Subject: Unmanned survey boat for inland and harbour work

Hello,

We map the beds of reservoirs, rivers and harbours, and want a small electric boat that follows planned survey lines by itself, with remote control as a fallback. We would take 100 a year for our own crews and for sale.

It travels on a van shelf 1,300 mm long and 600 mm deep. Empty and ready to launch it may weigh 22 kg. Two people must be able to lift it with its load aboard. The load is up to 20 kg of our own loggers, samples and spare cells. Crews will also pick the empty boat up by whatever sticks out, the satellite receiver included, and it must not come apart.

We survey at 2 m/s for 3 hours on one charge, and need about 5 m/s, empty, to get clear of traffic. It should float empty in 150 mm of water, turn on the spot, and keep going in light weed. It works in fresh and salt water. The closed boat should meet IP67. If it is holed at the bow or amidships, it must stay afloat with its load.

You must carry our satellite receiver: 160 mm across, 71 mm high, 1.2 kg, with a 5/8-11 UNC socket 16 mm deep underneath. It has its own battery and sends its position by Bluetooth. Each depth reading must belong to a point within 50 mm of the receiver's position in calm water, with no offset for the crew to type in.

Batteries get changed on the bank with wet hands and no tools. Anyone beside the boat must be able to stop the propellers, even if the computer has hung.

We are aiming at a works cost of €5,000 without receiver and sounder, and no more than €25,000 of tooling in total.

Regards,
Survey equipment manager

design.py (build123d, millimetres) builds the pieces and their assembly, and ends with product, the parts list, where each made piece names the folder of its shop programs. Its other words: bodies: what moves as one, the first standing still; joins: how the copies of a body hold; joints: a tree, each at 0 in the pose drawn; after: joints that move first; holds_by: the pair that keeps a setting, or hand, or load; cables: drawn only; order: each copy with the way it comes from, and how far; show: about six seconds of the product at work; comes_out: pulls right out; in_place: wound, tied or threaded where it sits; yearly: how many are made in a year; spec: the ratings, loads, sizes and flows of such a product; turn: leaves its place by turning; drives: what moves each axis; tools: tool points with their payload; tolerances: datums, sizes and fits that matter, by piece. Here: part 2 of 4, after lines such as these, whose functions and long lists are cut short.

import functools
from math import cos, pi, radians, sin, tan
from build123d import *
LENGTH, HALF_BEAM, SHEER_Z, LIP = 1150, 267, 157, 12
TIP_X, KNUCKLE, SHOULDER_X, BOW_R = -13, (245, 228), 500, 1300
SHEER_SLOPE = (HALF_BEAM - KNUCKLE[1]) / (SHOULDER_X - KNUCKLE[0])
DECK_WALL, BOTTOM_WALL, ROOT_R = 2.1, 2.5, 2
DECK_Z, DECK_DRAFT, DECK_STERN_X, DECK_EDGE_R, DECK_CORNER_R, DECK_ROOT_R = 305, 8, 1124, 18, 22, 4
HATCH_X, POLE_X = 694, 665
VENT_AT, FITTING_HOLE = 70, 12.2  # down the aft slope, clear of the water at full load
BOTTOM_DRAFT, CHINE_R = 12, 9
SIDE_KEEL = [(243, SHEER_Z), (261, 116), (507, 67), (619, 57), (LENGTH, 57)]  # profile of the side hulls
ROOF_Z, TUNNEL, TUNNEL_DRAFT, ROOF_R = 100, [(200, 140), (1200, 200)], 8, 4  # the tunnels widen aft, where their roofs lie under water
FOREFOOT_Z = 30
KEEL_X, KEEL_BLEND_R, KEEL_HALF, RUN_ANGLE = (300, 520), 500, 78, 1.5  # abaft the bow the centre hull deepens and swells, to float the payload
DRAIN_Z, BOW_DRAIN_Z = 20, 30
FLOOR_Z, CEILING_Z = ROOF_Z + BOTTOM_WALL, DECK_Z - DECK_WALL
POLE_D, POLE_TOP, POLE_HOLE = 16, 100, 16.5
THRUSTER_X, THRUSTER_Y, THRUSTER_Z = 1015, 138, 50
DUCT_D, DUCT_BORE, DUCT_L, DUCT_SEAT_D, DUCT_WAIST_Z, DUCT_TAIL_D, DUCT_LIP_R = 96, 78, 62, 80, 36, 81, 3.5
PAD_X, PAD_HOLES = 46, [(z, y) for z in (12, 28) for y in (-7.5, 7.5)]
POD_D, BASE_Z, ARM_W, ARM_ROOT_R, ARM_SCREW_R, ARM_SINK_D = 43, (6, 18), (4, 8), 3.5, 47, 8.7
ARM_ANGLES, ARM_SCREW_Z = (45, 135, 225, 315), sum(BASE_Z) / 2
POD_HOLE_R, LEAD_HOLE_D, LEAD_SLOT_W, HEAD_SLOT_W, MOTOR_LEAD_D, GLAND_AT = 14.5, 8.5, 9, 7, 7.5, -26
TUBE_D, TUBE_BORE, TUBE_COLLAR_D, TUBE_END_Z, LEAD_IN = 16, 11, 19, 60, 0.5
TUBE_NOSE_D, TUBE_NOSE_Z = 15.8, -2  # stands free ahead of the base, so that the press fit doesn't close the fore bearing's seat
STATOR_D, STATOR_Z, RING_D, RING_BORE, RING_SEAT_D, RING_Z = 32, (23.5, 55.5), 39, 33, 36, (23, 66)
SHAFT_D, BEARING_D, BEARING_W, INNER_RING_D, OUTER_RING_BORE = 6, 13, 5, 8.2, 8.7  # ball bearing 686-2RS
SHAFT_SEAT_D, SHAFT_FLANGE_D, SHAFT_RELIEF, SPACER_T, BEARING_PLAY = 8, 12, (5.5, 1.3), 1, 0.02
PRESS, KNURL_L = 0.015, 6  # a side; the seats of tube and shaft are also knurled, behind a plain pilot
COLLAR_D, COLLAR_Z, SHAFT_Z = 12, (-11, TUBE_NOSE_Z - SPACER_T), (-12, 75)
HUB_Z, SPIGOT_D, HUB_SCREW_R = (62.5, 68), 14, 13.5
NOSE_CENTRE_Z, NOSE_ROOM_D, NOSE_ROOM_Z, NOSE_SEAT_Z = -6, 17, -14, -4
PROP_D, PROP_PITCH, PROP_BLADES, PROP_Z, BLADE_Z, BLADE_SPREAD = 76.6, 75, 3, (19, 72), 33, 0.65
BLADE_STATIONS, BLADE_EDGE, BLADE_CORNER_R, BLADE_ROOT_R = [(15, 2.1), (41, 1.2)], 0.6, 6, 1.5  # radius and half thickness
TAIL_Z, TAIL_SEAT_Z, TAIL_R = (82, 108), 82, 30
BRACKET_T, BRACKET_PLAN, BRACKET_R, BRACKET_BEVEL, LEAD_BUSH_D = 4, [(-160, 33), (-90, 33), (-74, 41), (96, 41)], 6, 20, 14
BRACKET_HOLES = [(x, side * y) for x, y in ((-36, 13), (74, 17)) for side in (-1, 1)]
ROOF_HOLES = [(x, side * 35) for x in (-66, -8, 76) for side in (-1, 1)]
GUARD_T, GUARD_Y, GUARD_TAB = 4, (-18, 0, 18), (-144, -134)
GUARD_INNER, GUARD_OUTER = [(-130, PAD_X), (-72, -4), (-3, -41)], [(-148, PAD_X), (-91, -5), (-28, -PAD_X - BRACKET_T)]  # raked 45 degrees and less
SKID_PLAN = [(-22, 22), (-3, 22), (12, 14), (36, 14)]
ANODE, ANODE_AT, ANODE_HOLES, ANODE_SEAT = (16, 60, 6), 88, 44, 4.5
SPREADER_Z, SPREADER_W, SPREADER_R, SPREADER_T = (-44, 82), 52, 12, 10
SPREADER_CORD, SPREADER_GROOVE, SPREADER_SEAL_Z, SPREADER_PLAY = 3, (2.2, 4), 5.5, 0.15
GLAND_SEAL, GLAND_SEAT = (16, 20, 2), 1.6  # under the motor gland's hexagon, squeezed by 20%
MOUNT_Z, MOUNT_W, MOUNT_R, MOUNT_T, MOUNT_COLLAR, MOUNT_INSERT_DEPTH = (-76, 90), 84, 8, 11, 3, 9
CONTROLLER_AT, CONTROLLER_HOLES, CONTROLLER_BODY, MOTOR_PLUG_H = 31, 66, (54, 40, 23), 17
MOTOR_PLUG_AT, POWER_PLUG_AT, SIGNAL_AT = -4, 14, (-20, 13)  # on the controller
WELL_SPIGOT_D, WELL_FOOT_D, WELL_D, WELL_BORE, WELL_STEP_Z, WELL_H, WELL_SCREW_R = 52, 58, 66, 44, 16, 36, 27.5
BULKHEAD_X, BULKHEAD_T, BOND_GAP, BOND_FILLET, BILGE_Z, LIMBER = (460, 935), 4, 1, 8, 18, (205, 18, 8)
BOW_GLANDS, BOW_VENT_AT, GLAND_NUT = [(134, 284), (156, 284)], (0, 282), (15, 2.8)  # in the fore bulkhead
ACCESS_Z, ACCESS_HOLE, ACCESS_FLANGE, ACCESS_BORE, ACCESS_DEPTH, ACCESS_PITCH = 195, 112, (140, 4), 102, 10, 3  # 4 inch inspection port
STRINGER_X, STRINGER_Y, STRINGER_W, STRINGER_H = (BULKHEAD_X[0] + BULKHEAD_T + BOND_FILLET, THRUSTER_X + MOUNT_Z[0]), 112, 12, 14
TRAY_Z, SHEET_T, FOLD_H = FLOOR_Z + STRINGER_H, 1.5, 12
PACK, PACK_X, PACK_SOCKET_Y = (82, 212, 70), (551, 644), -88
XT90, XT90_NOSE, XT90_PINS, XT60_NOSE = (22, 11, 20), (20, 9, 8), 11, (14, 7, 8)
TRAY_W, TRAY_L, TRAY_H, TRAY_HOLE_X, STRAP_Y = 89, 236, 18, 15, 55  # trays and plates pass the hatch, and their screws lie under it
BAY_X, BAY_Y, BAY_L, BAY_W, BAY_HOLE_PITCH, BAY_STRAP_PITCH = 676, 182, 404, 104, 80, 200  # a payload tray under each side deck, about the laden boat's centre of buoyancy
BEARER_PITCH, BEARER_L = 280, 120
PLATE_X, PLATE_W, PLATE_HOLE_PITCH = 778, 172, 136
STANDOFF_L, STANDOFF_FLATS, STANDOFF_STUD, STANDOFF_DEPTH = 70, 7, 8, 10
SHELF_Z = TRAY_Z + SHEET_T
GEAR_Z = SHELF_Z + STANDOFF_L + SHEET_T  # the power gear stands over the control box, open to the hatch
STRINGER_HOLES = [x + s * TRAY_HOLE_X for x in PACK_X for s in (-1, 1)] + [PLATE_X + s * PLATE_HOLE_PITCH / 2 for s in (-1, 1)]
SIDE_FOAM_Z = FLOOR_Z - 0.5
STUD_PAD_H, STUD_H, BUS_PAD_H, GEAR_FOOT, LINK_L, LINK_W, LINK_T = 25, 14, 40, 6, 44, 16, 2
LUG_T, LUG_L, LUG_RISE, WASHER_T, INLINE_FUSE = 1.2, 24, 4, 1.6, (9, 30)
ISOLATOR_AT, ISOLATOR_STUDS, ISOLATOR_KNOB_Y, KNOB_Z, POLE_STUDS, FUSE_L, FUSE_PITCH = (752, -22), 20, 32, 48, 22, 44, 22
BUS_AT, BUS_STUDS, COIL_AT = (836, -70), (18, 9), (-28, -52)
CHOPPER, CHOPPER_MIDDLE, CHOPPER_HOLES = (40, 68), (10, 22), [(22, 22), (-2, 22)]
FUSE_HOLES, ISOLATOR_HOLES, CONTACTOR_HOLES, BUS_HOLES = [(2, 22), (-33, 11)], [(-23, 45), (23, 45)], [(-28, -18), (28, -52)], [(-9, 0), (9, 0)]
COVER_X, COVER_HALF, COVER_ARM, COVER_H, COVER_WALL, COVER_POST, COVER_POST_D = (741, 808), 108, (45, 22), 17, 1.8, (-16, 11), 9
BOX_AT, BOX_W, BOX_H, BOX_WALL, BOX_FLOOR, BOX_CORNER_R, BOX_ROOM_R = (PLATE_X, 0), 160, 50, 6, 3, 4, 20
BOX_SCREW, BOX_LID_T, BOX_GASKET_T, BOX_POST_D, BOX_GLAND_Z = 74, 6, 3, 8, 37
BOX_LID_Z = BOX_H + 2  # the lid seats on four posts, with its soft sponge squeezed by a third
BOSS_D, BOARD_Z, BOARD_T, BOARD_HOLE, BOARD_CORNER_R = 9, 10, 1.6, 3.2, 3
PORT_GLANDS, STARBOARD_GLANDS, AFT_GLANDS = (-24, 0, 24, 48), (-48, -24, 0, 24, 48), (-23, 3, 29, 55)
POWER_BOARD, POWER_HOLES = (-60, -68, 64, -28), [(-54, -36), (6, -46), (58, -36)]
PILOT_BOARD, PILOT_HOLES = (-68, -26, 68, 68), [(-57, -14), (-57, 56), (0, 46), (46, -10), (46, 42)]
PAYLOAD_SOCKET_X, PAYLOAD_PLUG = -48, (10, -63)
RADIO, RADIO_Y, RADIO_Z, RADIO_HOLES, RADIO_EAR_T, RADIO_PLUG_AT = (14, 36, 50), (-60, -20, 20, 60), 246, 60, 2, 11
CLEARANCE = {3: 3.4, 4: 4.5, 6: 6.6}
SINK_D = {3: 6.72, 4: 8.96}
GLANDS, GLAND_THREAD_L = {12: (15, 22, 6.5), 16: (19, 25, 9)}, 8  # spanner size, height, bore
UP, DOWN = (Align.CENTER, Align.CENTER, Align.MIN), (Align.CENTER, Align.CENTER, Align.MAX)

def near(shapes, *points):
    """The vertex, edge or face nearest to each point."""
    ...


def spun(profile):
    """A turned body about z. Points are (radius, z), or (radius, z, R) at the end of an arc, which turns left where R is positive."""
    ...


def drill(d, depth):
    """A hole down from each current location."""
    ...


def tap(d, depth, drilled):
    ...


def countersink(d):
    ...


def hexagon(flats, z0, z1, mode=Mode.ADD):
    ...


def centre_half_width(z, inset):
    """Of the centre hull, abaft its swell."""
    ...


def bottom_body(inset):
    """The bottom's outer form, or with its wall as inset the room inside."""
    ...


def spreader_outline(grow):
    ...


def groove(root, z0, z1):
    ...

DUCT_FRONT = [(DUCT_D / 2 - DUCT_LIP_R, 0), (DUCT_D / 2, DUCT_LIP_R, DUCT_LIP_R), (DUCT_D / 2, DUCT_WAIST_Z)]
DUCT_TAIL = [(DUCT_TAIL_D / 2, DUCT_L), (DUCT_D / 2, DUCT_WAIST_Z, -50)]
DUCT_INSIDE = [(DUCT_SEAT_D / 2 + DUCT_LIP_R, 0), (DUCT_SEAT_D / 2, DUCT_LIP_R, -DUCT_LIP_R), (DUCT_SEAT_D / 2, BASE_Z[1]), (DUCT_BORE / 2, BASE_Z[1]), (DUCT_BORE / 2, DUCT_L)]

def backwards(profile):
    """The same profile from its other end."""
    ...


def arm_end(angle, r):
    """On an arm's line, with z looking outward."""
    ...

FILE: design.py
def make_duct():
    with BuildPart() as duct:
        add(spun(DUCT_FRONT + backwards(DUCT_TAIL)[1:] + backwards(DUCT_INSIDE)))
        Box(2 * PAD_X, 2 * DUCT_D, 4 * DUCT_L, mode=Mode.INTERSECT)  # pads for the bracket and the skid
        with Locations(*[Location((side * PAD_X, y, z), (0, side * 90, 0)) for side in (-1, 1) for z, y in PAD_HOLES]):
            drill(4, 10)
        with Locations(*[arm_end(angle, DUCT_D / 2) for angle in ARM_ANGLES]):
            drill(CLEARANCE[3], 10)
            countersink(ARM_SINK_D)
    return duct.part


def base_outline():
    with BuildSketch() as outline:
        Circle(POD_D / 2)
        with PolarLocations(0, len(ARM_ANGLES), ARM_ANGLES[0]):
            Polygon((POD_D / 2 - 2, -ARM_W[0] / 2), (DUCT_SEAT_D / 2, -ARM_W[1] / 2), (DUCT_SEAT_D / 2, ARM_W[1] / 2), (POD_D / 2 - 2, ARM_W[0] / 2), align=None)
        Circle(DUCT_SEAT_D / 2 - 0.04, mode=Mode.INTERSECT)
        fillet([v for v in outline.vertices() if Vector(v).length < POD_D / 2 + 1 and abs(v.Y) > 1], ARM_ROOT_R)
    return outline.sketch


ARM_TAP = (6, 7.5)


def make_thruster_base():
    with BuildPart() as base:
        extrude(Pos(0, 0, BASE_Z[0]) * base_outline(), amount=BASE_Z[1] - BASE_Z[0])
        with Locations((0, 0, BASE_Z[1])):
            drill(TUBE_D, BASE_Z[1])
            countersink(TUBE_D + 2 * LEAD_IN)
            with Locations((POD_HOLE_R, 0)):
                drill(LEAD_HOLE_D, BASE_Z[1])
            with GridLocations(0, 2 * POD_HOLE_R, 1, 2):
                drill(3, BASE_Z[1])
        with Locations(*[arm_end(angle, DUCT_SEAT_D / 2) for angle in ARM_ANGLES]):
            tap(3, *ARM_TAP)
    return base.part


TUBE_FRONT = [(TUBE_NOSE_D / 2 - 0.3, TUBE_NOSE_Z), (TUBE_NOSE_D / 2, TUBE_NOSE_Z + 0.3), (TUBE_NOSE_D / 2, BASE_Z[0]), (TUBE_D / 2 + PRESS, BASE_Z[0] + 1),
              (TUBE_D / 2 + PRESS, BASE_Z[1]), (TUBE_COLLAR_D / 2, BASE_Z[1])]
TUBE_BACK = [(TUBE_D / 2 - 0.53, TUBE_END_Z), (TUBE_D / 2 - 0.03, TUBE_END_Z - 0.5), (TUBE_D / 2 - 0.03, STATOR_Z[0]), (TUBE_COLLAR_D / 2, STATOR_Z[0])]


def bearing_seat(end, way):
    """From an end of the tube inward; a sliding fit, for retaining compound."""
    r = (BEARING_D + BEARING_PLAY) / 2
    return [(r + 0.3, end), (r, end + way * 0.3), (r, end + way * BEARING_W), (TUBE_BORE / 2, end + way * BEARING_W)]


def make_bearing_tube():
    return spun(TUBE_FRONT + TUBE_BACK[::-1] + bearing_seat(TUBE_END_Z, -1) + bearing_seat(TUBE_NOSE_Z, 1)[::-1])


def make_inner_ring():
    return spun([(SHAFT_D / 2, 0), (INNER_RING_D / 2, 0), (INNER_RING_D / 2, BEARING_W), (SHAFT_D / 2, BEARING_W)])


def make_outer_ring():
    with BuildPart() as ring:
        Cylinder(BEARING_D / 2, BEARING_W, align=UP)
        chamfer(ring.edges().filter_by(GeomType.CIRCLE), 0.3)
        Cylinder(OUTER_RING_BORE / 2, BEARING_W, align=UP, mode=Mode.SUBTRACT)
    return ring.part


def make_spacer():
    """Lets the collar bear on the inner ring alone."""
    return spun([(SHAFT_D / 2 + 0.02, 0), (SHAFT_SEAT_D / 2, 0), (SHAFT_SEAT_D / 2, SPACER_T), (SHAFT_D / 2 + 0.02, SPACER_T)])


def make_stator():
    z0, z1 = STATOR_Z
    with BuildPart() as stator:
        add(spun([(TUBE_D / 2, z0), (STATOR_D / 2, z0), (STATOR_D / 2, z1), (TUBE_D / 2, z1)]))
        with Locations((0, 0, z0)), PolarLocations(STATOR_D / 2, 12, 15):
            Box(2, 1.6, z1 - z0, align=UP, mode=Mode.SUBTRACT)
        for z, way in ((z0, -1), (z1, 1)):  # end windings
            add(spun([(9.6, z), (14.8, z), (14.8, z + way * 3.5), (9.6, z + way * 3.5)]))
    return stator.part


def make_magnet_ring():
    z0, z1 = RING_Z
    return spun([(RING_BORE / 2, z0), (RING_D / 2, z0), (RING_D / 2, z1), (RING_SEAT_D / 2, z1), (RING_SEAT_D / 2, z1 - 6), (RING_BORE / 2, z1 - 6)])


SHAFT_FRONT = [(SHAFT_D / 2 - 0.5, SHAFT_Z[0]), (SHAFT_D / 2, SHAFT_Z[0] + 0.5), (SHAFT_D / 2, TUBE_END_Z), (SHAFT_SEAT_D / 2, TUBE_END_Z),
               (SHAFT_SEAT_D / 2, TUBE_END_Z + SPACER_T), (SHAFT_FLANGE_D / 2, TUBE_END_Z + SPACER_T)]
SHAFT_BACK = [(SHAFT_SEAT_D / 2 - 0.4, SHAFT_Z[1]), (SHAFT_SEAT_D / 2 + PRESS, SHAFT_Z[1] - 1), (SHAFT_SEAT_D / 2 + PRESS, HUB_Z[0]), (SHAFT_FLANGE_D / 2, HUB_Z[0])]
SHAFT_UNDERCUT = (SHAFT_RELIEF[0], TUBE_END_Z - SHAFT_RELIEF[1], TUBE_END_Z)
COLLAR_SCREW_Z = sum(COLLAR_Z) / 2
SHAFT_GROOVE = (SHAFT_D - 1, COLLAR_SCREW_Z - 2.1, COLLAR_SCREW_Z + 2.1)


def make_shaft():
    with BuildPart() as shaft:
        add(spun(SHAFT_FRONT + SHAFT_BACK[::-1] + [(0, SHAFT_Z[1]), (0, SHAFT_Z[0])]))
        add(groove(*SHAFT_GROOVE), mode=Mode.SUBTRACT)  # for the collar's screw
        add(groove(*SHAFT_UNDERCUT), mode=Mode.SUBTRACT)  # the shoulder puts the thrust on the aft bearing's inner ring
    return shaft.part


def make_collar():
    with BuildPart() as collar:
        add(spun([(SHAFT_D / 2, COLLAR_Z[0]), (COLLAR_D / 2, COLLAR_Z[0]), (COLLAR_D / 2, COLLAR_Z[1]), (SHAFT_D / 2, COLLAR_Z[1])]))
        with Locations(Location((COLLAR_D / 2, 0, COLLAR_SCREW_Z), (0, 90, 0))):
            drill(4, COLLAR_D / 2)
    return collar.part


HUB_FRONT = [(RING_SEAT_D / 2 - 0.53, HUB_Z[0]), (RING_SEAT_D / 2 - 0.03, HUB_Z[0] + 0.5), (RING_SEAT_D / 2 - 0.03, RING_Z[1]), (RING_D / 2 - 0.1, RING_Z[1])]
HUB_BACK = [(SPIGOT_D / 2 - 0.55, SHAFT_Z[1]), (SPIGOT_D / 2 - 0.05, SHAFT_Z[1] - 0.5), (SPIGOT_D / 2 - 0.05, HUB_Z[1]), (RING_D / 2 - 0.1, HUB_Z[1])]


def make_rotor_hub():
    with BuildPart() as hub:
        add(spun(HUB_FRONT + HUB_BACK[::-1] + [(SHAFT_SEAT_D / 2, SHAFT_Z[1]), (SHAFT_SEAT_D / 2, HUB_Z[0] + LEAD_IN), (SHAFT_SEAT_D / 2 + LEAD_IN, HUB_Z[0])]))
        with Locations((0, 0, HUB_Z[1])), GridLocations(0, 2 * HUB_SCREW_R, 1, 2):
            drill(3, 10)
    return hub.part


NOSE_OUTSIDE = [(0, NOSE_CENTRE_Z - POD_D / 2), (POD_D / 2, NOSE_CENTRE_Z, POD_D / 2), (POD_D / 2, BASE_Z[0])]


def notches(r, width, *angles):
    """Round-ended, from a radius out through the side of a cone."""
    with BuildSketch() as slots, Locations(*[Rot(0, 0, angle) * Pos(r + 5, 0) for angle in angles]):
        SlotCenterToCenter(10, width)
    return slots.sketch


def make_nose_cone():
    with BuildPart() as nose:
        add(spun(NOSE_OUTSIDE + [(NOSE_ROOM_D / 2, BASE_Z[0]), (NOSE_ROOM_D / 2, NOSE_ROOM_Z), (0, NOSE_ROOM_Z)]))
        extrude(notches(POD_HOLE_R, LEAD_SLOT_W, 0), amount=-POD_D, mode=Mode.SUBTRACT)
        with Locations((POD_HOLE_R, 0, BASE_Z[0])):
            drill(LEAD_HOLE_D, BASE_Z[0])
        with Locations((0, 0, BASE_Z[0])), GridLocations(0, 2 * POD_HOLE_R, 1, 2):
            drill(CLEARANCE[3], POD_D)
        extrude(Pos(0, 0, NOSE_SEAT_Z) * notches(POD_HOLE_R, HEAD_SLOT_W, 90, 270), amount=-POD_D, mode=Mode.SUBTRACT)
    return nose.part


TAIL_OUTSIDE = [(3, TAIL_Z[1]), (POD_D / 2, TAIL_Z[0], -TAIL_R), (POD_D / 2, PROP_Z[1])]
TAIL_RECESS_Z = SHAFT_Z[1] + 0.5


def make_tail_cone():
    with BuildPart() as tail:
        add(spun(TAIL_OUTSIDE + [(SPIGOT_D / 2, PROP_Z[1]), (SPIGOT_D / 2, TAIL_RECESS_Z), (0, TAIL_RECESS_Z), (0, TAIL_Z[1])]))
        with Locations((0, 0, TAIL_Z[1])), GridLocations(0, 2 * HUB_SCREW_R, 1, 2):
            drill(CLEARANCE[3], POD_D)
        extrude(Pos(0, 0, TAIL_SEAT_Z) * notches(HUB_SCREW_R, HEAD_SLOT_W, 90, 270), amount=POD_D, mode=Mode.SUBTRACT)
    return tail.part


BLADE_RISE = BLADE_SPREAD * PROP_PITCH / (2 * pi)  # from a blade's middle to its edge
PROP_BORE = RING_D + 0.1


def blade(hand, tip_r):
    """Ogival sections on a helix of even pitch; hand is 1 for a right-hand propeller."""
    with BuildPart() as body:
        for r, thick in BLADE_STATIONS:
            y, z = hand * BLADE_SPREAD * r, BLADE_RISE
            with BuildSketch(Plane.YZ.offset(r)):
                with BuildLine():
                    for side in (-1, 1):
                        Bezier((-y, BLADE_Z - z + side * BLADE_EDGE), (0, BLADE_Z + side * (2 * thick - BLADE_EDGE)), (y, BLADE_Z + z + side * BLADE_EDGE))
                        Line((side * y, BLADE_Z + side * z - BLADE_EDGE), (side * y, BLADE_Z + side * z + BLADE_EDGE))
                make_face()
        loft(ruled=True)
        with BuildSketch() as plan:
            Polygon((0, 0), (PROP_D, -0.98 * BLADE_SPREAD * PROP_D), (PROP_D, 0.98 * BLADE_SPREAD * PROP_D), align=None)
            Circle(PROP_D / 2 + 1, mode=Mode.INTERSECT)
            fillet(plan.vertices().sort_by(Axis.X)[1:3], BLADE_CORNER_R)
            if tip_r < PROP_D / 2 + 1:
                Circle(tip_r, mode=Mode.INTERSECT)
        extrude(amount=PROP_Z[1], mode=Mode.INTERSECT)
    return body.part


def bladed_hub(hand, stock=0):
    """As cast, it has stock on its open end and on the blades' tips."""
    with BuildPart() as hub:
        with Locations((0, 0, PROP_Z[0] - stock)):
            Cylinder(POD_D / 2, PROP_Z[1] - PROP_Z[0] + stock, rotation=(0, 0, 180 / PROP_BLADES), align=UP)
        with PolarLocations(0, PROP_BLADES):
            add(blade(hand, PROP_D / 2 + stock))
        fillet(hub.edges(Select.NEW), BLADE_ROOT_R)
    return hub.part


def propeller(hand):
    with BuildPart() as prop:
        add(bladed_hub(hand))
        with Locations((0, 0, HUB_Z[1])):  # the hub fits over the rotor
            drill(PROP_BORE, HUB_Z[1])
        with Locations((0, 0, PROP_Z[1])):
            drill(SPIGOT_D, 10)
            with GridLocations(0, 2 * HUB_SCREW_R, 1, 2):
                drill(CLEARANCE[3], 10)
    return prop.part


def make_port_propeller():
    return propeller(1)


def make_starboard_propeller():
    return propeller(-1)


def mirrored_plan(half, r):
    with BuildSketch() as plan:
        Polygon(*[(x, -y) for x, y in half], *half[::-1], align=None)
        fillet(plan.vertices(), r)
    return plan.sketch


def bracket_blank():
    with BuildSketch() as blank:
        add(mirrored_plan(BRACKET_PLAN, BRACKET_R))
        with Locations(*[(sum(GUARD_TAB) / 2, y) for y in GUARD_Y]):
            Rectangle(GUARD_TAB[1] - GUARD_TAB[0] + 0.3, GUARD_T + 0.3, mode=Mode.SUBTRACT)
        with Locations((GLAND_AT, 0)):
            Circle(LEAD_BUSH_D / 2, mode=Mode.SUBTRACT)
        with Locations(*BRACKET_HOLES, *ROOF_HOLES, *PAD_HOLES):
            Circle(CLEARANCE[4] / 2, mode=Mode.SUBTRACT)
    return blank.sketch


ANODE_SCREWS = [(ANODE_AT, side * ANODE_HOLES / 2) for side in (-1, 1)]
BRACKET_NOSE = (BRACKET_PLAN[0][0], BRACKET_T - 0.5)


def make_bracket():
    """Lies between the duct's pad and the tunnel roof, with its nose faired into the roof; x runs aft."""
    with BuildPart() as bracket:
        extrude(bracket_blank(), amount=BRACKET_T)
        split(bisect_by=Plane(Location((BRACKET_NOSE[0], 0, BRACKET_NOSE[1]), (0, BRACKET_BEVEL, 0))))
        with Locations(*[(x, y, BRACKET_T) for x, y in PAD_HOLES]):
            countersink(SINK_D[4] + 0.2)
        with Locations(*[(x, y, BRACKET_T) for x, y in ANODE_SCREWS]):
            drill(3, BRACKET_T)
    return bracket.part


def make_skid():
    """Ties the guard's blades to the duct, level with the keel: the boat stands on it."""
    with BuildPart() as skid:
        extrude(mirrored_plan(SKID_PLAN, 2), amount=BRACKET_T)
        with Locations(*[Location(hole, (180, 0, 0)) for hole in PAD_HOLES]):
            drill(CLEARANCE[4], BRACKET_T)
            countersink(SINK_D[4] + 0.2)
    return skid.part


def make_anode():
    with BuildPart() as anode:
        with BuildSketch():
            SlotOverall(ANODE[1], ANODE[0], rotation=90)
            with GridLocations(0, ANODE_HOLES, 1, 2):
                Circle(CLEARANCE[3] / 2, mode=Mode.SUBTRACT)
        extrude(amount=-ANODE[2])
        with Locations((0, 0, -ANODE_SEAT)), GridLocations(0, ANODE_HOLES, 1, 2):
            drill(6.5, ANODE[2])
    return anode.part


def make_lead_bush():
    r, top = LEAD_BUSH_D / 2, BRACKET_T + SPREADER_T - GLAND_THREAD_L - 0.1
    return spun([(r - 2.5, -1.5), (r + 1.5, -1.5), (r + 1.5, 0), (r, 0), (r, BRACKET_T), (r + 0.6, BRACKET_T), (r - 0.5, top), (r - 2.5, top)])


def make_guard_blade():
    with BuildPart() as guard:
        with BuildSketch():
            with BuildLine():
                ThreePointArc(*GUARD_INNER)
                ThreePointArc(*GUARD_OUTER)
                Polyline(GUARD_INNER[-1], (GUARD_INNER[-1][0], -PAD_X), (SKID_PLAN[0][0], -PAD_X), (SKID_PLAN[0][0], GUARD_OUTER[-1][1]), GUARD_OUTER[-1])
                top = PAD_X + BRACKET_T - 1
                Polyline(GUARD_OUTER[0], (GUARD_TAB[0], PAD_X), (GUARD_TAB[0], top), (GUARD_TAB[1], top), (GUARD_TAB[1], PAD_X), GUARD_INNER[0])
            make_face()
        extrude(amount=GUARD_T / 2, both=True)
    return guard.part


SPREADER_TAPS = {4: (7.1, 8.2), 3: (6, 7.5)}
CONTROLLER_SCREWS = [(CONTROLLER_AT + side * CONTROLLER_HOLES / 2, 0) for side in (-1, 1)]


def mount_outline():
    with BuildSketch() as outline, Locations((sum(MOUNT_Z) / 2, 0)):
        RectangleRounded(MOUNT_Z[1] - MOUNT_Z[0], MOUNT_W, MOUNT_R)
    return outline.sketch


def make_thruster_mount():
    """Bonded on the tunnel roof, with its collar in the window. The bracket's screws clamp the roof to it, and its bore seals round the heat spreader."""
    with BuildPart() as mount:
        extrude(mount_outline(), amount=MOUNT_T)
        extrude(spreader_outline(MOUNT_COLLAR), amount=-BOTTOM_WALL)
        extrude(spreader_outline(SPREADER_PLAY), amount=MOUNT_T, both=True, mode=Mode.SUBTRACT)
        chamfer(mount.faces().sort_by(Axis.Z)[0].inner_wires()[0].edges(), 1)
        with Locations(*[Location(hole, (180, 0, 0)) for hole in ROOF_HOLES]):
            drill(5, MOUNT_INSERT_DEPTH)
    return mount.part


def make_spreader_seal():
    middle = spreader_outline(SPREADER_CORD / 2 - SPREADER_GROOVE[0]).wire()
    with BuildPart() as seal:
        with BuildSketch(Plane(middle @ 0, z_dir=middle % 0)):
            Circle(SPREADER_CORD / 2)
        sweep(path=middle)
    return seal.part


def make_heat_spreader():
    """Plugs the mount from below. It carries the speed controller and passes its heat to the wet bracket; all come out with the thruster."""
    with BuildPart() as plate:
        extrude(spreader_outline(0), amount=SPREADER_T)
        chamfer(plate.edges().group_by(Axis.Z)[-1], LEAD_IN)
        with BuildSketch(Plane.XY.offset(SPREADER_SEAL_Z)):  # groove of the O-ring
            add(spreader_outline(1))
            add(spreader_outline(-SPREADER_GROOVE[0]), mode=Mode.SUBTRACT)
        extrude(amount=SPREADER_GROOVE[1] / 2, both=True, mode=Mode.SUBTRACT)
        with Locations(*[Location(hole, (180, 0, 0)) for hole in BRACKET_HOLES]):
            tap(4, *SPREADER_TAPS[4])
        with Locations((GLAND_AT, 0, SPREADER_T)):  # M16 x 1.5 for the gland
            drill(16, SPREADER_T)
        with Locations(*[(x, y, SPREADER_T) for x, y in CONTROLLER_SCREWS]):
            tap(3, *SPREADER_TAPS[3])
    return plate.part


def make_gland_seal():
    bore, d, t = GLAND_SEAL
    return spun([(bore / 2, 0), (d / 2, 0), (d / 2, t), (bore / 2, t)])


def make_speed_controller():
    with BuildPart() as unit:
        with BuildSketch():
            RectangleRounded(CONTROLLER_HOLES + 9, CONTROLLER_BODY[1], 3)
            with GridLocations(CONTROLLER_HOLES, 0, 2, 1):
                Circle(CLEARANCE[3] / 2, mode=Mode.SUBTRACT)
        extrude(amount=3)
        with BuildSketch():
            RectangleRounded(*CONTROLLER_BODY[:2], 3)
        extrude(amount=CONTROLLER_BODY[2])
        with Locations((MOTOR_PLUG_AT, 0, CONTROLLER_BODY[2])):  # keyed socket of the motor plug
            Box(8, 24, 8, align=DOWN, mode=Mode.SUBTRACT)
        with Locations((POWER_PLUG_AT, 0, CONTROLLER_BODY[2])):  # XT90 socket
            Box(*XT90_NOSE, align=DOWN, mode=Mode.SUBTRACT)
    return unit.part


def plug(body, nose):
    with BuildPart() as part:
        Box(*body, align=UP)
        fillet(part.edges().filter_by(Axis.Z), 0.8)
        Box(*nose, align=DOWN)
    return part.part


def make_motor_plug():
    """Its crimp contacts unlatch from the housing, so that the lead draws through the gland without soldering."""
    return plug((8.6, 24.6, MOTOR_PLUG_H), (8.04, 24.04, 8))


# ---------------------------------------------------------------- frames, sounder and supply


def bulkhead_beam(x):
    """Half a bulkhead's width at the sheer, which draws in ahead of the shoulder."""
    return HALF_BEAM - SHEER_SLOPE * max(0, SHOULDER_X - x) - LIP - 1 - BOTTOM_WALL - BOND_GAP


def bulkhead_outline(x, bottom):
    """Stands on the tunnel roofs and carries the deck; its other edges keep a gap for the adhesive."""
    beam = bulkhead_beam(x)
    half = [*bottom, (beam, SHEER_Z), (beam - (CEILING_Z - SHEER_Z) * tan(radians(DECK_DRAFT)), CEILING_Z)]
    with BuildSketch() as outline:
        Polygon(*half, *[(-y, z) for y, z in half[::-1]], align=None)
        fillet(outline.vertices().group_by(Axis.Y)[-1], DECK_EDGE_R - DECK_WALL)
        fillet(outline.vertices().group_by(Axis.Y)[0], CHINE_R - BOTTOM_WALL)
    return outline.sketch


def swell_half_width(x, z):
    """Of the room in the centre hull, ahead of its parallel body."""
    return min(abs(point.Y) for point, _ in bottom_body(BOTTOM_WALL).find_intersection_points(Axis((x, 0, z), (0, 1, 0))))


BOW_FITTINGS = [*BOW_GLANDS, BOW_VENT_AT, (0, BOW_DRAIN_Z)]


def make_fore_bulkhead():
    """Makes the bow a watertight chamber. It is bonded into the open bottom and filleted on both sides, and then dams the foam."""
    x, (x0, y0), (x1, y1), (x2, z2), (x3, z3) = BULKHEAD_X[0], *TUNNEL, *SIDE_KEEL[1:3]
    inset = BOTTOM_WALL + BOND_GAP
    tunnel, sole = y0 + (y1 - y0) * (x - x0) / (x1 - x0) + inset, z2 + (z3 - z2) * (x - x2) / (x3 - x2) + inset
    foot = FOREFOOT_Z * (KEEL_X[1] - x) / (KEEL_X[1] - KEEL_X[0]) + inset
    low, middle, high = (Vector(swell_half_width(x, z) - BOND_GAP, z) for z in (foot + CHINE_R, (foot + FLOOR_Z) / 2, ROOF_Z - CHINE_R))
    centre = [tuple(middle + (end - middle) * (z - middle.Y) / (end.Y - middle.Y))[:2] for end, z in ((low, foot), (low, middle.Y), (high, FLOOR_Z))]
    side_hull = [(tunnel, FLOOR_Z), (tunnel + (ROOF_Z - sole) * tan(radians(TUNNEL_DRAFT)), sole), (bulkhead_beam(x) - (SHEER_Z - sole) * tan(radians(BOTTOM_DRAFT)), sole)]
    with BuildPart() as frame:
        with BuildSketch() as outline:
            add(bulkhead_outline(x, centre + side_hull))
            for z, r in ((FLOOR_Z, ROOF_R + BOTTOM_WALL), (sole, CHINE_R - BOTTOM_WALL)):
                fillet(outline.vertices().filter_by_position(Axis.Y, z - 0.1, z + 0.1), r)
            with Locations(*BOW_FITTINGS):
                Circle(FITTING_HOLE / 2, mode=Mode.SUBTRACT)
            with Locations((0, ACCESS_Z)):
                Circle(ACCESS_HOLE / 2, mode=Mode.SUBTRACT)
        extrude(amount=BULKHEAD_T)
    return frame.part


def make_access_frame():
    """Lets an arm into the bow, to the deck's seam, the glands' nuts and the compass."""
    (flange, t), r = ACCESS_FLANGE, ACCESS_HOLE / 2 - 0.5
    return spun([(ACCESS_BORE / 2, -ACCESS_DEPTH), (r, -ACCESS_DEPTH), (r, 0), (flange / 2, 0), (flange / 2, t / 2), (flange / 2 - t, t), (ACCESS_BORE / 2, t)])


def make_access_lid():
    # Its O-ring lies under the rim
    t, r = ACCESS_FLANGE[1], ACCESS_BORE / 2
    with BuildPart() as lid:
        add(spun([(0, -ACCESS_DEPTH), (r - 1, -ACCESS_DEPTH), (r, 1 - ACCESS_DEPTH), (r, t), (r + 7, t), (r + 7, t + 3), (r - 5, t + 3), (r - 5, 2 - ACCESS_DEPTH), (0, 2 - ACCESS_DEPTH)]))
        with Locations((0, 0, 1 - ACCESS_DEPTH)):  # grip
            Box(ACCESS_BORE - 4, 5, ACCESS_DEPTH + t, align=UP)
    return lid.part


RADIO_SCREWS = [(y, RADIO_Z + side * RADIO_HOLES / 2) for y in RADIO_Y for side in (-1, 1)]
BULKHEAD_WINDOWS = [(-62, 62, 36, 108), (-84, 84, 130, 203), (-216, -100, 130, 280), (100, 216, 130, 280)]


def make_aft_bulkhead():
    """Stands astride the stringers; bilge water drains under it and through its limber holes."""
    x = BULKHEAD_X[1]
    bottom = [*[(centre_half_width(z, BOTTOM_WALL + BOND_GAP), z) for z in (BILGE_Z, FLOOR_Z)], (bulkhead_beam(x) - (SHEER_Z - FLOOR_Z) * tan(radians(BOTTOM_DRAFT)), FLOOR_Z)]
    with BuildPart() as frame:
        with BuildSketch() as outline:
            add(bulkhead_outline(x, bottom))
            fillet(near(outline.vertices(), *[(side * bottom[1][0], FLOOR_Z) for side in (-1, 1)]), ROOF_R + BOTTOM_WALL)
            for y0, y1, z0, z1 in BULKHEAD_WINDOWS:
                with Locations(((y0 + y1) / 2, (z0 + z1) / 2)):
                    RectangleRounded(y1 - y0, z1 - z0, 12, mode=Mode.SUBTRACT)
            with Locations((0, FLOOR_Z)):
                with GridLocations(2 * STRINGER_Y, 0, 2, 1):
                    Rectangle(STRINGER_W + 0.3, 2 * STRINGER_H + 0.6, mode=Mode.SUBTRACT)
                with GridLocations(2 * LIMBER[0], 0, 2, 1):
                    RectangleRounded(LIMBER[1], 2 * LIMBER[2], 4, mode=Mode.SUBTRACT)
        extrude(amount=BULKHEAD_T)
        with Locations(*[(y, z, BULKHEAD_T) for y, z in RADIO_SCREWS]):
            drill(4, BULKHEAD_T)
    return frame.part


INSERT_HOLE_DEPTH = 10


def make_stringer():
    with BuildPart() as stringer:
        with Locations((sum(STRINGER_X) / 2, 0)):
            Box(STRINGER_X[1] - STRINGER_X[0], STRINGER_W, STRINGER_H, align=UP)
        with Locations(*[(x, 0, STRINGER_H) for x in STRINGER_HOLES]):
            drill(5, INSERT_HOLE_DEPTH)
    return stringer.part


BEARER_HOLES = [BAY_Y + side * BAY_HOLE_PITCH / 2 for side in (-1, 1)]
BEARER_START = STRINGER_Y + STRINGER_W / 2 + BOND_GAP


def make_bearer():
    """Of the stringers' bar. It lies athwart the tunnel roof, out to the hull's side; x runs outboard."""
    end = BEARER_START + BEARER_L
    with BuildPart() as bearer:
        with BuildSketch(Plane.XZ):
            Polygon((BEARER_START, 0), (end, 0), (end + STRINGER_H * tan(radians(BOTTOM_DRAFT)), STRINGER_H), (BEARER_START, STRINGER_H), align=None)
        extrude(amount=STRINGER_W / 2, both=True)
        with Locations(*[(x, 0, STRINGER_H) for x in BEARER_HOLES]):
            drill(5, INSERT_HOLE_DEPTH)
    return bearer.part


def side_foam(side):
    """Fills a side hull up to the tunnel roof, so that no water stands in it."""
    with BuildPart() as foam:
        with Locations((BULKHEAD_X[0] + BULKHEAD_T, side * TUNNEL[0][1])):
            Box(LENGTH, HALF_BEAM, SIDE_FOAM_Z, align=(Align.MIN, Align.MIN if side > 0 else Align.MAX, Align.MIN))
        add(bottom_body(BOTTOM_WALL), mode=Mode.INTERSECT)
    return foam.part


def make_port_foam():
    return side_foam(-1)


def make_starboard_foam():
    return side_foam(1)

WELL_OUTSIDE = [(WELL_SPIGOT_D / 2 - 0.5, 0), (WELL_SPIGOT_D / 2, 0.5), (WELL_SPIGOT_D / 2, BOTTOM_WALL), (WELL_FOOT_D / 2, BOTTOM_WALL),
                (WELL_FOOT_D / 2, WELL_STEP_Z - 4), (WELL_D / 2, WELL_STEP_Z), (WELL_D / 2, WELL_H)]
WELL_INSIDE = [(WELL_BORE / 2 + 0.7, WELL_H), (WELL_BORE / 2, WELL_H - 2), (WELL_BORE / 2, 0)]
WELL_SCREWS = [(WELL_SCREW_R * cos((k + 0.5) * pi / 2), WELL_SCREW_R * sin((k + 0.5) * pi / 2)) for k in range(4)]
TRANSDUCER_FLANGE_T, TRANSDUCER_GROOVE, TRANSDUCER_H = 4, (40.8, 26.7, 29.3), 64


def make_sounder_well():
    with BuildPart() as well:
        add(spun(WELL_OUTSIDE + WELL_INSIDE))
        with Locations(*[(x, y, WELL_H) for x, y in WELL_SCREWS]):
            drill(5, INSERT_HOLE_DEPTH)
    return well.part


def make_transducer():
    r, top = WELL_BORE / 2 - 0.1, WELL_H + TRANSDUCER_FLANGE_T
    with BuildPart() as unit:
        add(spun([(0, 0), (r - 0.5, 0), (r, 0.5), (r, WELL_H), (WELL_D / 2, WELL_H), (WELL_D / 2, top), (20, top), (20, TRANSDUCER_H - 2), (18, TRANSDUCER_H), (0, TRANSDUCER_H)]))
        add(groove(*TRANSDUCER_GROOVE), mode=Mode.SUBTRACT)
        with Locations(*[(x, y, top) for x, y in WELL_SCREWS]):
            drill(CLEARANCE[4], TRANSDUCER_FLANGE_T)
    return unit.part


def channel(width, height, length):
    """Sheet with two edges folded up; it runs along y."""
    with BuildPart() as part:
        with BuildSketch(Plane.XZ) as section:
            Rectangle(width, height, align=(Align.CENTER, Align.MIN))
            fillet(section.vertices().group_by(Axis.Y)[0], 2 * SHEET_T)
            with Locations((0, SHEET_T)):
                RectangleRounded(width - 2 * SHEET_T, 2 * height, SHEET_T, align=(Align.CENTER, Align.MIN), mode=Mode.SUBTRACT)
        extrude(amount=length / 2, both=True)
    return part.part


TRAY_HOLES = [(i * TRAY_HOLE_X, j * STRINGER_Y) for i in (-1, 1) for j in (-1, 1)]
TRAY_WINDOW, TRAY_WINDOW_Y = (60, 60, 8), (-70, 0, 70)


def tray_cutouts():
    with BuildSketch() as cutouts:
        with Locations(*TRAY_HOLES):
            Circle(CLEARANCE[4] / 2)
        with Locations(*[(0, y) for y in TRAY_WINDOW_Y]):
            RectangleRounded(*TRAY_WINDOW)
    return cutouts.sketch


def make_battery_tray():
    with BuildPart() as tray:
        add(channel(TRAY_W, TRAY_H, TRAY_L))
        extrude(tray_cutouts(), amount=SHEET_T, mode=Mode.SUBTRACT)
    return tray.part


BAY_HOLES = [(i * BAY_HOLE_PITCH / 2, j * BEARER_PITCH / 2) for i in (-1, 1) for j in (-1, 1)]
BAY_WINDOW_W, BAY_WINDOWS = 72, [(-172, 40), (-88, 76), (0, 76), (88, 76), (172, 40)]  # place and length


def bay_cutouts():
    with BuildSketch() as cutouts:
        with Locations(*BAY_HOLES):
            Circle(CLEARANCE[4] / 2)
        for y, length in BAY_WINDOWS:
            with Locations((0, y)):
                RectangleRounded(BAY_WINDOW_W, length, TRAY_WINDOW[2])
    return cutouts.sketch


def make_payload_tray():
    """Carries 10 kg, in a clear room of 400 x 100 x 150."""
    with BuildPart() as tray:
        add(channel(BAY_W, FOLD_H, BAY_L))
        extrude(bay_cutouts(), amount=SHEET_T, mode=Mode.SUBTRACT)
    return tray.part


def make_battery_pack():
    with BuildPart() as pack:
        Box(*PACK, align=UP)
        fillet(pack.edges().filter_by(Axis.Y), 4)
        with Locations((0, PACK_SOCKET_Y, PACK[2])):  # XT90 socket
            Box(*XT90_NOSE, align=DOWN, mode=Mode.SUBTRACT)
        with Locations((0, -PACK_SOCKET_Y, PACK[2])):  # XT60 charge socket
            Box(*XT60_NOSE, align=DOWN, mode=Mode.SUBTRACT)
    return pack.part


def make_power_plug():
    return plug(XT90, (XT90_NOSE[0] + 0.04, XT90_NOSE[1] + 0.04, XT90_NOSE[2]))


PACK_BUNDLE, EMPTY_BAY = [(TRAY_W / 2, 0), (TRAY_W / 2, TRAY_H), (PACK[0] / 2 + 0.2, SHEET_T + PACK[2])], [(BAY_W / 2, 0), (BAY_W / 2, FOLD_H + 2.5)]


def make_strap(half):
    """Goes round a tray and what lies in it."""
    with BuildPart() as strap:
        with BuildSketch(Plane.XZ, mode=Mode.PRIVATE) as bundle:
            Polygon(*half, *[(-x, z) for x, z in half[::-1]], align=None)
            fillet(bundle.vertices().group_by(Axis.Y)[0] + bundle.vertices().group_by(Axis.Y)[-1], 2.5)
        with BuildSketch(Plane.XZ):
            add(offset(bundle.sketch_local, amount=1.5, mode=Mode.PRIVATE))
            add(bundle.sketch_local, mode=Mode.SUBTRACT)
        extrude(amount=12.5, both=True)
    return strap.part


BOX_SCREWS = [(i * BOX_SCREW, j * BOX_SCREW) for i in (-1, 1) for j in (-1, 1)]
PLATE_HOLES = [(PLATE_X + i * PLATE_HOLE_PITCH / 2, j * STRINGER_Y) for i in (-1, 1) for j in (-1, 1)]
BOX_FEET = [(BOX_AT[0] + x, BOX_AT[1] + y) for x, y in BOX_SCREWS]
PLATE_WINDOW, GEAR_WINDOW, GEAR_WINDOWS, CLINCH_HOLE = (120, 196, 12), (56, 42, 8), [(731, -80), (823, 81)], 5.4
# Four links join the packs' fuses, the isolator, the contactor, the drives' fuses and the brake chopper
ISOLATOR_PLACE, BUS_PLACE = Location((*ISOLATOR_AT, GEAR_Z), (0, 0, 90)), Location((*BUS_AT, GEAR_Z), (0, 0, -90))
CONTACTOR_PLACE = ISOLATOR_PLACE * Pos(ISOLATOR_STUDS + POLE_STUDS, -LINK_L)
FUSE_PLACES = [ISOLATOR_PLACE * Pos(-ISOLATOR_STUDS, -LINK_L), CONTACTOR_PLACE * Pos(POLE_STUDS, LINK_L) * Rot(0, 0, 180)]
CHOPPER_PLACE = Location(FUSE_PLACES[1].position - Vector(LINK_L, 0))
GEAR = [*[(place, FUSE_HOLES) for place in FUSE_PLACES], (ISOLATOR_PLACE, ISOLATOR_HOLES), (CONTACTOR_PLACE, CONTACTOR_HOLES), (BUS_PLACE, BUS_HOLES), (CHOPPER_PLACE, CHOPPER_HOLES)]
GEAR_SCREWS = [tuple((place * Pos(hole)).position)[:2] for place, holes in GEAR for hole in holes]


def plate_cutouts():
    with BuildSketch() as cutouts:
        with Locations(*PLATE_HOLES):
            Circle(CLEARANCE[4] / 2)
        with Locations(*BOX_FEET):
            Circle(CLEARANCE[3] / 2)
        with Locations(BOX_AT):
            RectangleRounded(*PLATE_WINDOW)
    return cutouts.sketch


def gear_cutouts():
    with BuildSketch() as cutouts:
        with Locations(*PLATE_HOLES):
            Circle(CLEARANCE[4] / 2)
        with Locations(*GEAR_SCREWS):
            Circle(CLINCH_HOLE / 2)
        with Locations(*GEAR_WINDOWS):
            RectangleRounded(*GEAR_WINDOW)
    return cutouts.sketch


def folded_plate(cutouts):
    with BuildPart() as plate:
        with Locations((PLATE_X, 0)):
            add(channel(PLATE_W, FOLD_H, TRAY_L))
        extrude(cutouts, amount=SHEET_T, mode=Mode.SUBTRACT)
    return plate.part


def make_equipment_plate():
    """Lifts out of the hatch with the control box on it."""
    return folded_plate(plate_cutouts())


def make_switchgear_plate():
    """Carries the power gear, and spreads the brake chopper's heat."""
    return folded_plate(gear_cutouts())


def make_standoff():
    with BuildPart() as standoff:
        hexagon(STANDOFF_FLATS, 0, STANDOFF_L)
        add(spun(shank(4, STANDOFF_STUD) + [(2, 0), (0, 0)]))
        with Locations((0, 0, STANDOFF_L)):
            drill(4, STANDOFF_DEPTH)
    return standoff.part


def switchgear(centre, size, studs, holes):
    """An insulating base with M6 studs on top, and wells for two M4 screws from above."""
    with BuildPart() as base:
        with BuildSketch(), Locations(centre):
            RectangleRounded(*size[:2], 4)
        extrude(amount=size[2])
        for x, y in studs:
            with Locations((x, y, size[2])):
                Cylinder(3, STUD_H, align=UP)
        with Locations(*[(x, y, size[2]) for x, y in holes]):
            drill(CLEARANCE[4], size[2])
            drill(8, size[2] - GEAR_FOOT)
    return base.part


FUSE_POLES, ISOLATOR_POLES, CONTACTOR_POLES = [(0, 0), (-FUSE_L, 0), (-FUSE_L, FUSE_PITCH)], *([(-x, 0), (x, 0)] for x in (ISOLATOR_STUDS, POLE_STUDS))
BUS_POLES = [(i * BUS_STUDS[0], j * BUS_STUDS[1]) for i, j in ((-1, -1), (-1, 1), (1, -1), (1, 1), (0, 1))]


def make_fuse_holder():
    """Two fuses, from a common stud to one stud each."""
    with BuildPart() as holder:
        add(switchgear((-FUSE_L / 2, FUSE_PITCH / 2), (FUSE_L + 20, FUSE_PITCH + 20, STUD_PAD_H), FUSE_POLES, FUSE_HOLES))
        with Locations(*[(-FUSE_L / 2, y, STUD_PAD_H) for y in (0, FUSE_PITCH)]):
            Box(16, 12, 8, align=UP)
        with Locations((*COVER_POST, STUD_PAD_H)):
            drill(3, 10)
    return holder.part


def make_isolator():
    with BuildPart() as isolator:
        add(switchgear((0, 21), (60, 62, STUD_PAD_H), ISOLATOR_POLES, ISOLATOR_HOLES))
        with Locations((0, ISOLATOR_KNOB_Y, STUD_PAD_H)):
            Cylinder(17, KNOB_Z - STUD_PAD_H, align=UP)
        with Locations((0, ISOLATOR_KNOB_Y, KNOB_Z)):
            drill(10.1, 12)
            with Locations((0, 0, -8.9)):  # the knob's collar is captive
                drill(14.1, 3.1)
    return isolator.part


def make_isolator_knob():
    with BuildPart() as knob:
        Cylinder(5, 12, align=DOWN)
        with Locations((0, 0, -9)):
            Cylinder(7, 3, align=DOWN)
        Cylinder(16, 4, align=UP)
        with BuildSketch():
            SlotOverall(40, 9)
        extrude(amount=18)
    return knob.part


def make_contactor():
    with BuildPart() as contactor:
        add(switchgear((0, -24), (68, 68, STUD_PAD_H), CONTACTOR_POLES, CONTACTOR_HOLES))
        with Locations((0, -35, STUD_PAD_H)):
            Cylinder(21, 20, align=UP)
        with Locations((*COIL_AT, STUD_PAD_H)):  # coil socket
            Box(8, 8, 12, align=UP)
    return contactor.part


CHOPPER_POLES = [(0, 0), (0, FUSE_L)]


def make_brake_chopper():
    """Its plus stud stands on a collar, so that its link lies on the contactor's."""
    with BuildPart() as chopper:
        add(switchgear(CHOPPER_MIDDLE, (*CHOPPER, STUD_PAD_H), CHOPPER_POLES, CHOPPER_HOLES))
        with Locations((*CHOPPER_POLES[0], STUD_PAD_H)):
            Cylinder(LINK_W / 2 - 1, LINK_T, align=UP)
    return chopper.part


def make_negative_bus():
    with BuildPart() as bus:
        add(switchgear((0, 0), (56, 36, BUS_PAD_H), [], BUS_HOLES))
        with Locations(*[(x, y, BUS_PAD_H) for x, y in BUS_POLES]):
            drill(6, STUD_H)
    return bus.part


def make_bus_link():
    with BuildPart() as link:
        with BuildSketch():
            SlotCenterToCenter(LINK_L, LINK_W, rotation=90)
            with GridLocations(0, LINK_L, 1, 2):
                Circle(CLEARANCE[6] / 2, mode=Mode.SUBTRACT)
        extrude(amount=LINK_T)
    return link.part


def make_lug(barrel_d, fused=False):
    with BuildPart() as lug:
        with BuildSketch():
            Circle(6)
            Rectangle(14, 6, align=(Align.MIN, Align.CENTER))
            Circle(3.2, mode=Mode.SUBTRACT)
        extrude(amount=LUG_T)
        with Locations((11, 0, LUG_RISE)):
            Cylinder(barrel_d / 2, LUG_L - 11, rotation=(0, 90, 0), align=UP)
            Box(3, 3, LUG_RISE, align=(Align.MIN, Align.CENTER, Align.MAX))
        if fused:
            with Locations((LUG_L, 0, LUG_RISE)):
                Cylinder(INLINE_FUSE[0] / 2, INLINE_FUSE[1], rotation=(0, 90, 0), align=UP)
    return lug.part


COVER_POSTS = [tuple((place * Pos(COVER_POST)).position)[:2] for place in FUSE_PLACES]


def make_terminal_cover():
    """Roofs every positive stud, link and lug; the leads leave by its ends, and the box's by a notch."""
    (x0, x1), (arm_l, arm_w) = COVER_X, COVER_ARM
    with BuildPart() as cover:
        for wall, mode in ((0, Mode.ADD), (COVER_WALL, Mode.SUBTRACT)):
            with BuildSketch(Plane.XY.offset(0.5)):
                with Locations(((x0 + x1) / 2, 0)):
                    Rectangle(x1 - x0 - 2 * wall, 2 * COVER_HALF)
                with Locations((x0, CHOPPER_PLACE.position.Y)):
                    Rectangle(2 * (arm_l - wall), arm_w - 2 * wall)
            extrude(amount=COVER_H - 0.5 - wall, mode=mode)
        with Locations((x1, ISOLATOR_AT[1] + ISOLATOR_STUDS - 7)):
            Box(8, 16, 11, align=UP, mode=Mode.SUBTRACT)
        with Locations(*COVER_POSTS):
            Cylinder(COVER_POST_D / 2, COVER_H, align=UP)
        with Locations(*[(x, y, COVER_H) for x, y in COVER_POSTS]):
            drill(CLEARANCE[3], COVER_H)
    return cover.part


# ---------------------------------------------------------------- control box

BOX_GLANDS = [*[Location((x, -BOX_W / 2, BOX_GLAND_Z), (90, 0, 0)) for x in PORT_GLANDS],
              *[Location((x, BOX_W / 2, BOX_GLAND_Z), (-90, 0, 0)) for x in STARBOARD_GLANDS],
              *[Location((BOX_W / 2, y, BOX_GLAND_Z), (0, 90, 0)) for y in AFT_GLANDS]]
PAYLOAD_SOCKET = Location((PAYLOAD_SOCKET_X, -BOX_W / 2, BOX_GLAND_Z), (90, 0, 0))
BOARD_SCREWS, BOX_INSERT_DEPTH = POWER_HOLES + PILOT_HOLES, 7.5
BOX_OUTSIDE, BOX_ROOM = (BOX_W, BOX_W, BOX_CORNER_R), (BOX_W - 2 * BOX_WALL, BOX_W - 2 * BOX_WALL, BOX_ROOM_R)


def make_control_box():
    with BuildPart() as box:
        with BuildSketch():
            RectangleRounded(*BOX_OUTSIDE)
        extrude(amount=BOX_H)
        with BuildSketch(Plane.XY.offset(BOX_FLOOR)):
            RectangleRounded(*BOX_ROOM)
        extrude(amount=BOX_H, mode=Mode.SUBTRACT)
        with Locations(*BOARD_SCREWS):
            Cylinder(BOSS_D / 2, BOARD_Z, align=UP)
        with Locations(*BOX_SCREWS):
            Cylinder(BOX_POST_D / 2, BOX_LID_Z, align=UP)
        with Locations(*[(x, y, BOARD_Z) for x, y in BOARD_SCREWS], *[(x, y, BOX_LID_Z) for x, y in BOX_SCREWS], *[Location(at, (180, 0, 0)) for at in BOX_SCREWS]):
            drill(4, BOX_INSERT_DEPTH)
        with Locations(*BOX_GLANDS, PAYLOAD_SOCKET):  # M12 x 1.5
            drill(12, BOX_WALL + 3)
    return box.part


def make_box_gasket():
    with BuildPart() as gasket:
        with BuildSketch():
            RectangleRounded(*BOX_OUTSIDE)
            RectangleRounded(*BOX_ROOM, mode=Mode.SUBTRACT)
            with Locations(*BOX_SCREWS):
                Circle(BOX_POST_D / 2, mode=Mode.SUBTRACT)
        extrude(amount=BOX_GASKET_T)
    return gasket.part


def make_box_lid():
    with BuildPart() as lid:
        with BuildSketch():
            RectangleRounded(*BOX_OUTSIDE)
            with Locations(*BOX_SCREWS):
                Circle(CLEARANCE[3] / 2, mode=Mode.SUBTRACT)
        extrude(amount=BOX_LID_T)
    return lid.part


def make_payload_socket():
    # The socket and its screwed cap are one body
    with BuildPart() as socket:
        add(spun([(0, -GLAND_THREAD_L), (6, -GLAND_THREAD_L), (6, 0), (5.5, 0), (5.5, 10), (4.5, 11), (0, 11)]))
        hexagon(GLANDS[12][0], 0, 3.5)
    return socket.part


def circuit_board(corners, holes):
    x0, y0, x1, y1 = corners
    with BuildPart() as board:
        with BuildSketch():
            with Locations(((x0 + x1) / 2, (y0 + y1) / 2)):
                RectangleRounded(x1 - x0, y1 - y0, BOARD_CORNER_R)
            with Locations(*holes):
                Circle(BOARD_HOLE / 2, mode=Mode.SUBTRACT)
        extrude(amount=BOARD_T)
    return board.part


def make_power_board():
    return circuit_board(POWER_BOARD, POWER_HOLES)


def make_autopilot_board():
    return circuit_board(PILOT_BOARD, PILOT_HOLES)


def make_radio():
    """Its ears lie on the bulkhead; data socket below, aerial socket toward the hatch."""
    with BuildPart() as radio:
        with BuildSketch():
            RectangleRounded(*RADIO[1:], 3)
        extrude(amount=RADIO[0])
        with Locations((0, 0, RADIO[0])):
            Cylinder(3.2, 6, align=UP)
        with BuildSketch():
            SlotCenterToCenter(RADIO_HOLES, 10, rotation=90)
            with GridLocations(0, RADIO_HOLES, 1, 2):
                Circle(CLEARANCE[3] / 2, mode=Mode.SUBTRACT)
        extrude(amount=RADIO_EAR_T)
    return radio.part


# ---------------------------------------------------------------- standard parts


def shank(d, length):
    return [(0, -length), (0.39 * d, -length), (d / 2, 0.12 * d - length)]


def make_button_screw(d, length):
    with BuildPart() as screw:
        add(spun(shank(d, length) + [(d / 2, 0), (0.95 * d, 0), (0.95 * d, 0.08 * d), (0.39 * d, 0.55 * d, 0.9 * d), (0, 0.55 * d)]))
        hexagon({3: 2, 4: 2.5}[d], 0.2 * d, d, Mode.SUBTRACT)
    return screw.part


def make_cap_screw(d, length):
    head = {3: 2.75, 4: 3.5, 6: 5}[d]
    with BuildPart() as screw:
        add(spun(shank(d, length) + [(d / 2, 0), (head, 0), (head, 0.9 * d), (0.9 * head, d), (0, d)]))
        hexagon({3: 2.5, 4: 3, 6: 5}[d], 0.45 * d, d, Mode.SUBTRACT)
    return screw.part


def make_countersunk_screw(d, length):
    with BuildPart() as screw:
        add(spun(shank(d, length) + [(d / 2, (d - SINK_D[d]) / 2), (SINK_D[d] / 2, 0), (0, 0)]))
        hexagon({3: 2, 4: 2.5}[d], -0.44 * d, 0, Mode.SUBTRACT)
    return screw.part


def make_set_screw(d, length):
    with BuildPart() as screw:
        add(spun(shank(d, length) + [(d / 2, 0), (0, 0)]))
        hexagon(d / 2, -0.39 * d, 0, Mode.SUBTRACT)
    return screw.part


def make_nut(d, flats, height):
    with BuildPart() as nut:
        hexagon(flats, 0, height)
        ease = min(0.06 * flats, height / 4)
        add(spun([(d / 2, 0), (flats / 2, 0), (0.58 * flats, ease), (0.58 * flats, height - ease), (flats / 2, height), (d / 2, height)]), mode=Mode.INTERSECT)
    return nut.part


def make_insert(d, length):
    return spun([(d / 2, -length), (d / 2 + 0.5, -length), (d / 2 + 0.5, 0), (d / 2, 0)])


def make_clinch_nut():
    """M4."""
    return spun([(2, -0.9), (CLINCH_HOLE / 2, -0.9), (CLINCH_HOLE / 2, 0), (3.95, 0), (3.95, 2), (2, 2)])


def make_dowel(d, length):
    with BuildPart() as pin:
        Cylinder(d / 2, length, align=UP)
        chamfer(pin.edges().filter_by(GeomType.CIRCLE), 0.1 * d)
    return pin.part


def make_spring_washer():
    """For M6, pressed flat."""
    return spun([(3.05, 0), (5.9, 0), (5.9, WASHER_T), (3.05, WASHER_T)])


def make_o_ring(bore, cord):
    with BuildPart() as ring:
        Torus((bore + cord) / 2, cord / 2)
    return ring.part


def make_gland(d):
    flats, height, bore = GLANDS[d]
    with BuildPart() as gland:
        add(spun([(0, -GLAND_THREAD_L), (d / 2, -GLAND_THREAD_L), (d / 2, 5.5), (0.56 * flats, 5.5), (0.56 * flats, height - 6), (0.4 * flats, height, 9), (0, height)]))
        hexagon(flats, 0, 3.5)
        Cylinder(bore / 2, 3 * height, mode=Mode.SUBTRACT)
    return gland.part


# ---------------------------------------------------------------- places

FLIP, SIDES = Rot(180, 0, 0), (-1, 1)
THRUSTERS = [Plane((THRUSTER_X, side * THRUSTER_Y, THRUSTER_Z), x_dir=(0, 0, 1), z_dir=(1, 0, 0)).location for side in SIDES]
BRACKETS = [Location((THRUSTER_X, side * THRUSTER_Y, THRUSTER_Z + PAD_X)) for side in SIDES]
SPREADERS, MOUNTS, SKIDS = ([Location((THRUSTER_X, side * THRUSTER_Y, z)) for side in SIDES] for z in (ROOF_Z, FLOOR_Z, THRUSTER_Z - PAD_X - BRACKET_T))
CONTROLLER_TOPS = [place * Pos(CONTROLLER_AT, 0, SPREADER_T + CONTROLLER_BODY[2]) for place in SPREADERS]
BEARING_Z = (TUBE_NOSE_Z, TUBE_END_Z - BEARING_W)
POD_PAIR, HUB_PAIR = [(0, side * POD_HOLE_R) for side in SIDES], [(0, side * HUB_SCREW_R) for side in SIDES]
POLE_PLACE, RECEIVER_PLACE = Location((POLE_X, 0, DECK_Z)), Location((POLE_X, 0, DECK_Z + POLE_TOP))
LID_PLACE, BOX_PLACE = Location((HATCH_X, 0, DECK_Z)), Location((*BOX_AT, SHELF_Z))
*BOW_GLAND_PLACES, BOW_VENT_PLACE, BOW_DRAIN_PLACE = (Location(Plane.YZ.offset(BULKHEAD_X[0] + BULKHEAD_T)) * Pos(at) for at in BOW_FITTINGS)
ACCESS_PLACE = Location(Plane.YZ.offset(BULKHEAD_X[0] + BULKHEAD_T)) * Pos(0, ACCESS_Z)
BAY_PLACES = [Location((BAY_X, side * BAY_Y, TRAY_Z), (0, 0, 90)) for side in SIDES]
BEARER_PLACES = [Location((BAY_X + end * BEARER_PITCH / 2, 0, FLOOR_Z), (0, 0, side * 90)) for side in SIDES for end in SIDES]
RADIO_PLACES = [Plane((BULKHEAD_X[1], y, RADIO_Z), x_dir=(0, -1, 0), z_dir=(-1, 0, 0)).location for y in RADIO_Y]
PACK_SOCKETS = [Location((x, PACK_SOCKET_Y, SHELF_Z + PACK[2])) for x in PACK_X]
STUD_Z = GEAR_Z + STUD_PAD_H
RETURNS = [{"chopper minus": 50}, {"starboard minus": 20}, {"pack 2 minus": 240}, {"pack 1 minus": 240, "box minus": 0}, {"port minus": 0}]
PACKS_OUT, PACK_1_IN, PACK_2_IN, DRIVES_IN, STARBOARD_OUT, PORT_OUT, ISOLATOR_IN, ISOLATOR_OUT, CONTACTOR_IN, CONTACTOR_OUT = (
    (place * Pos(*pole, STUD_PAD_H)).position
    for place, poles in zip([*FUSE_PLACES, ISOLATOR_PLACE, CONTACTOR_PLACE], (FUSE_POLES, FUSE_POLES, ISOLATOR_POLES, CONTACTOR_POLES)) for pole in poles)
CHOPPER_PLUS, CHOPPER_MINUS = ((CHOPPER_PLACE * Pos(*pole, STUD_PAD_H + collar)).position for pole, collar in zip(CHOPPER_POLES, (LINK_T, 0)))
LINKS = [(PACKS_OUT, ISOLATOR_IN), (ISOLATOR_OUT, CONTACTOR_IN), (CONTACTOR_OUT, DRIVES_IN), (DRIVES_IN + Vector(0, 0, LINK_T), CHOPPER_PLUS)]
# Each stud, what lies on it under the lugs, and the way that each lug points
STUDS = [(PACK_1_IN, 0, {"pack 1 plus": 225}), (PACK_2_IN, 0, {"pack 2 plus": 225}), (PORT_OUT, 0, {"port plus": 45}), (STARBOARD_OUT, 0, {"starboard plus": 45}),
         (CHOPPER_MINUS, 0, {"chopper out": 45}), (CONTACTOR_IN, LINK_T, {"box plus": -30}), (DRIVES_IN, 2 * LINK_T, {}),
         *[(stud, LINK_T, {}) for stud in (PACKS_OUT, ISOLATOR_IN, ISOLATOR_OUT, CONTACTOR_OUT, CHOPPER_PLUS)]]
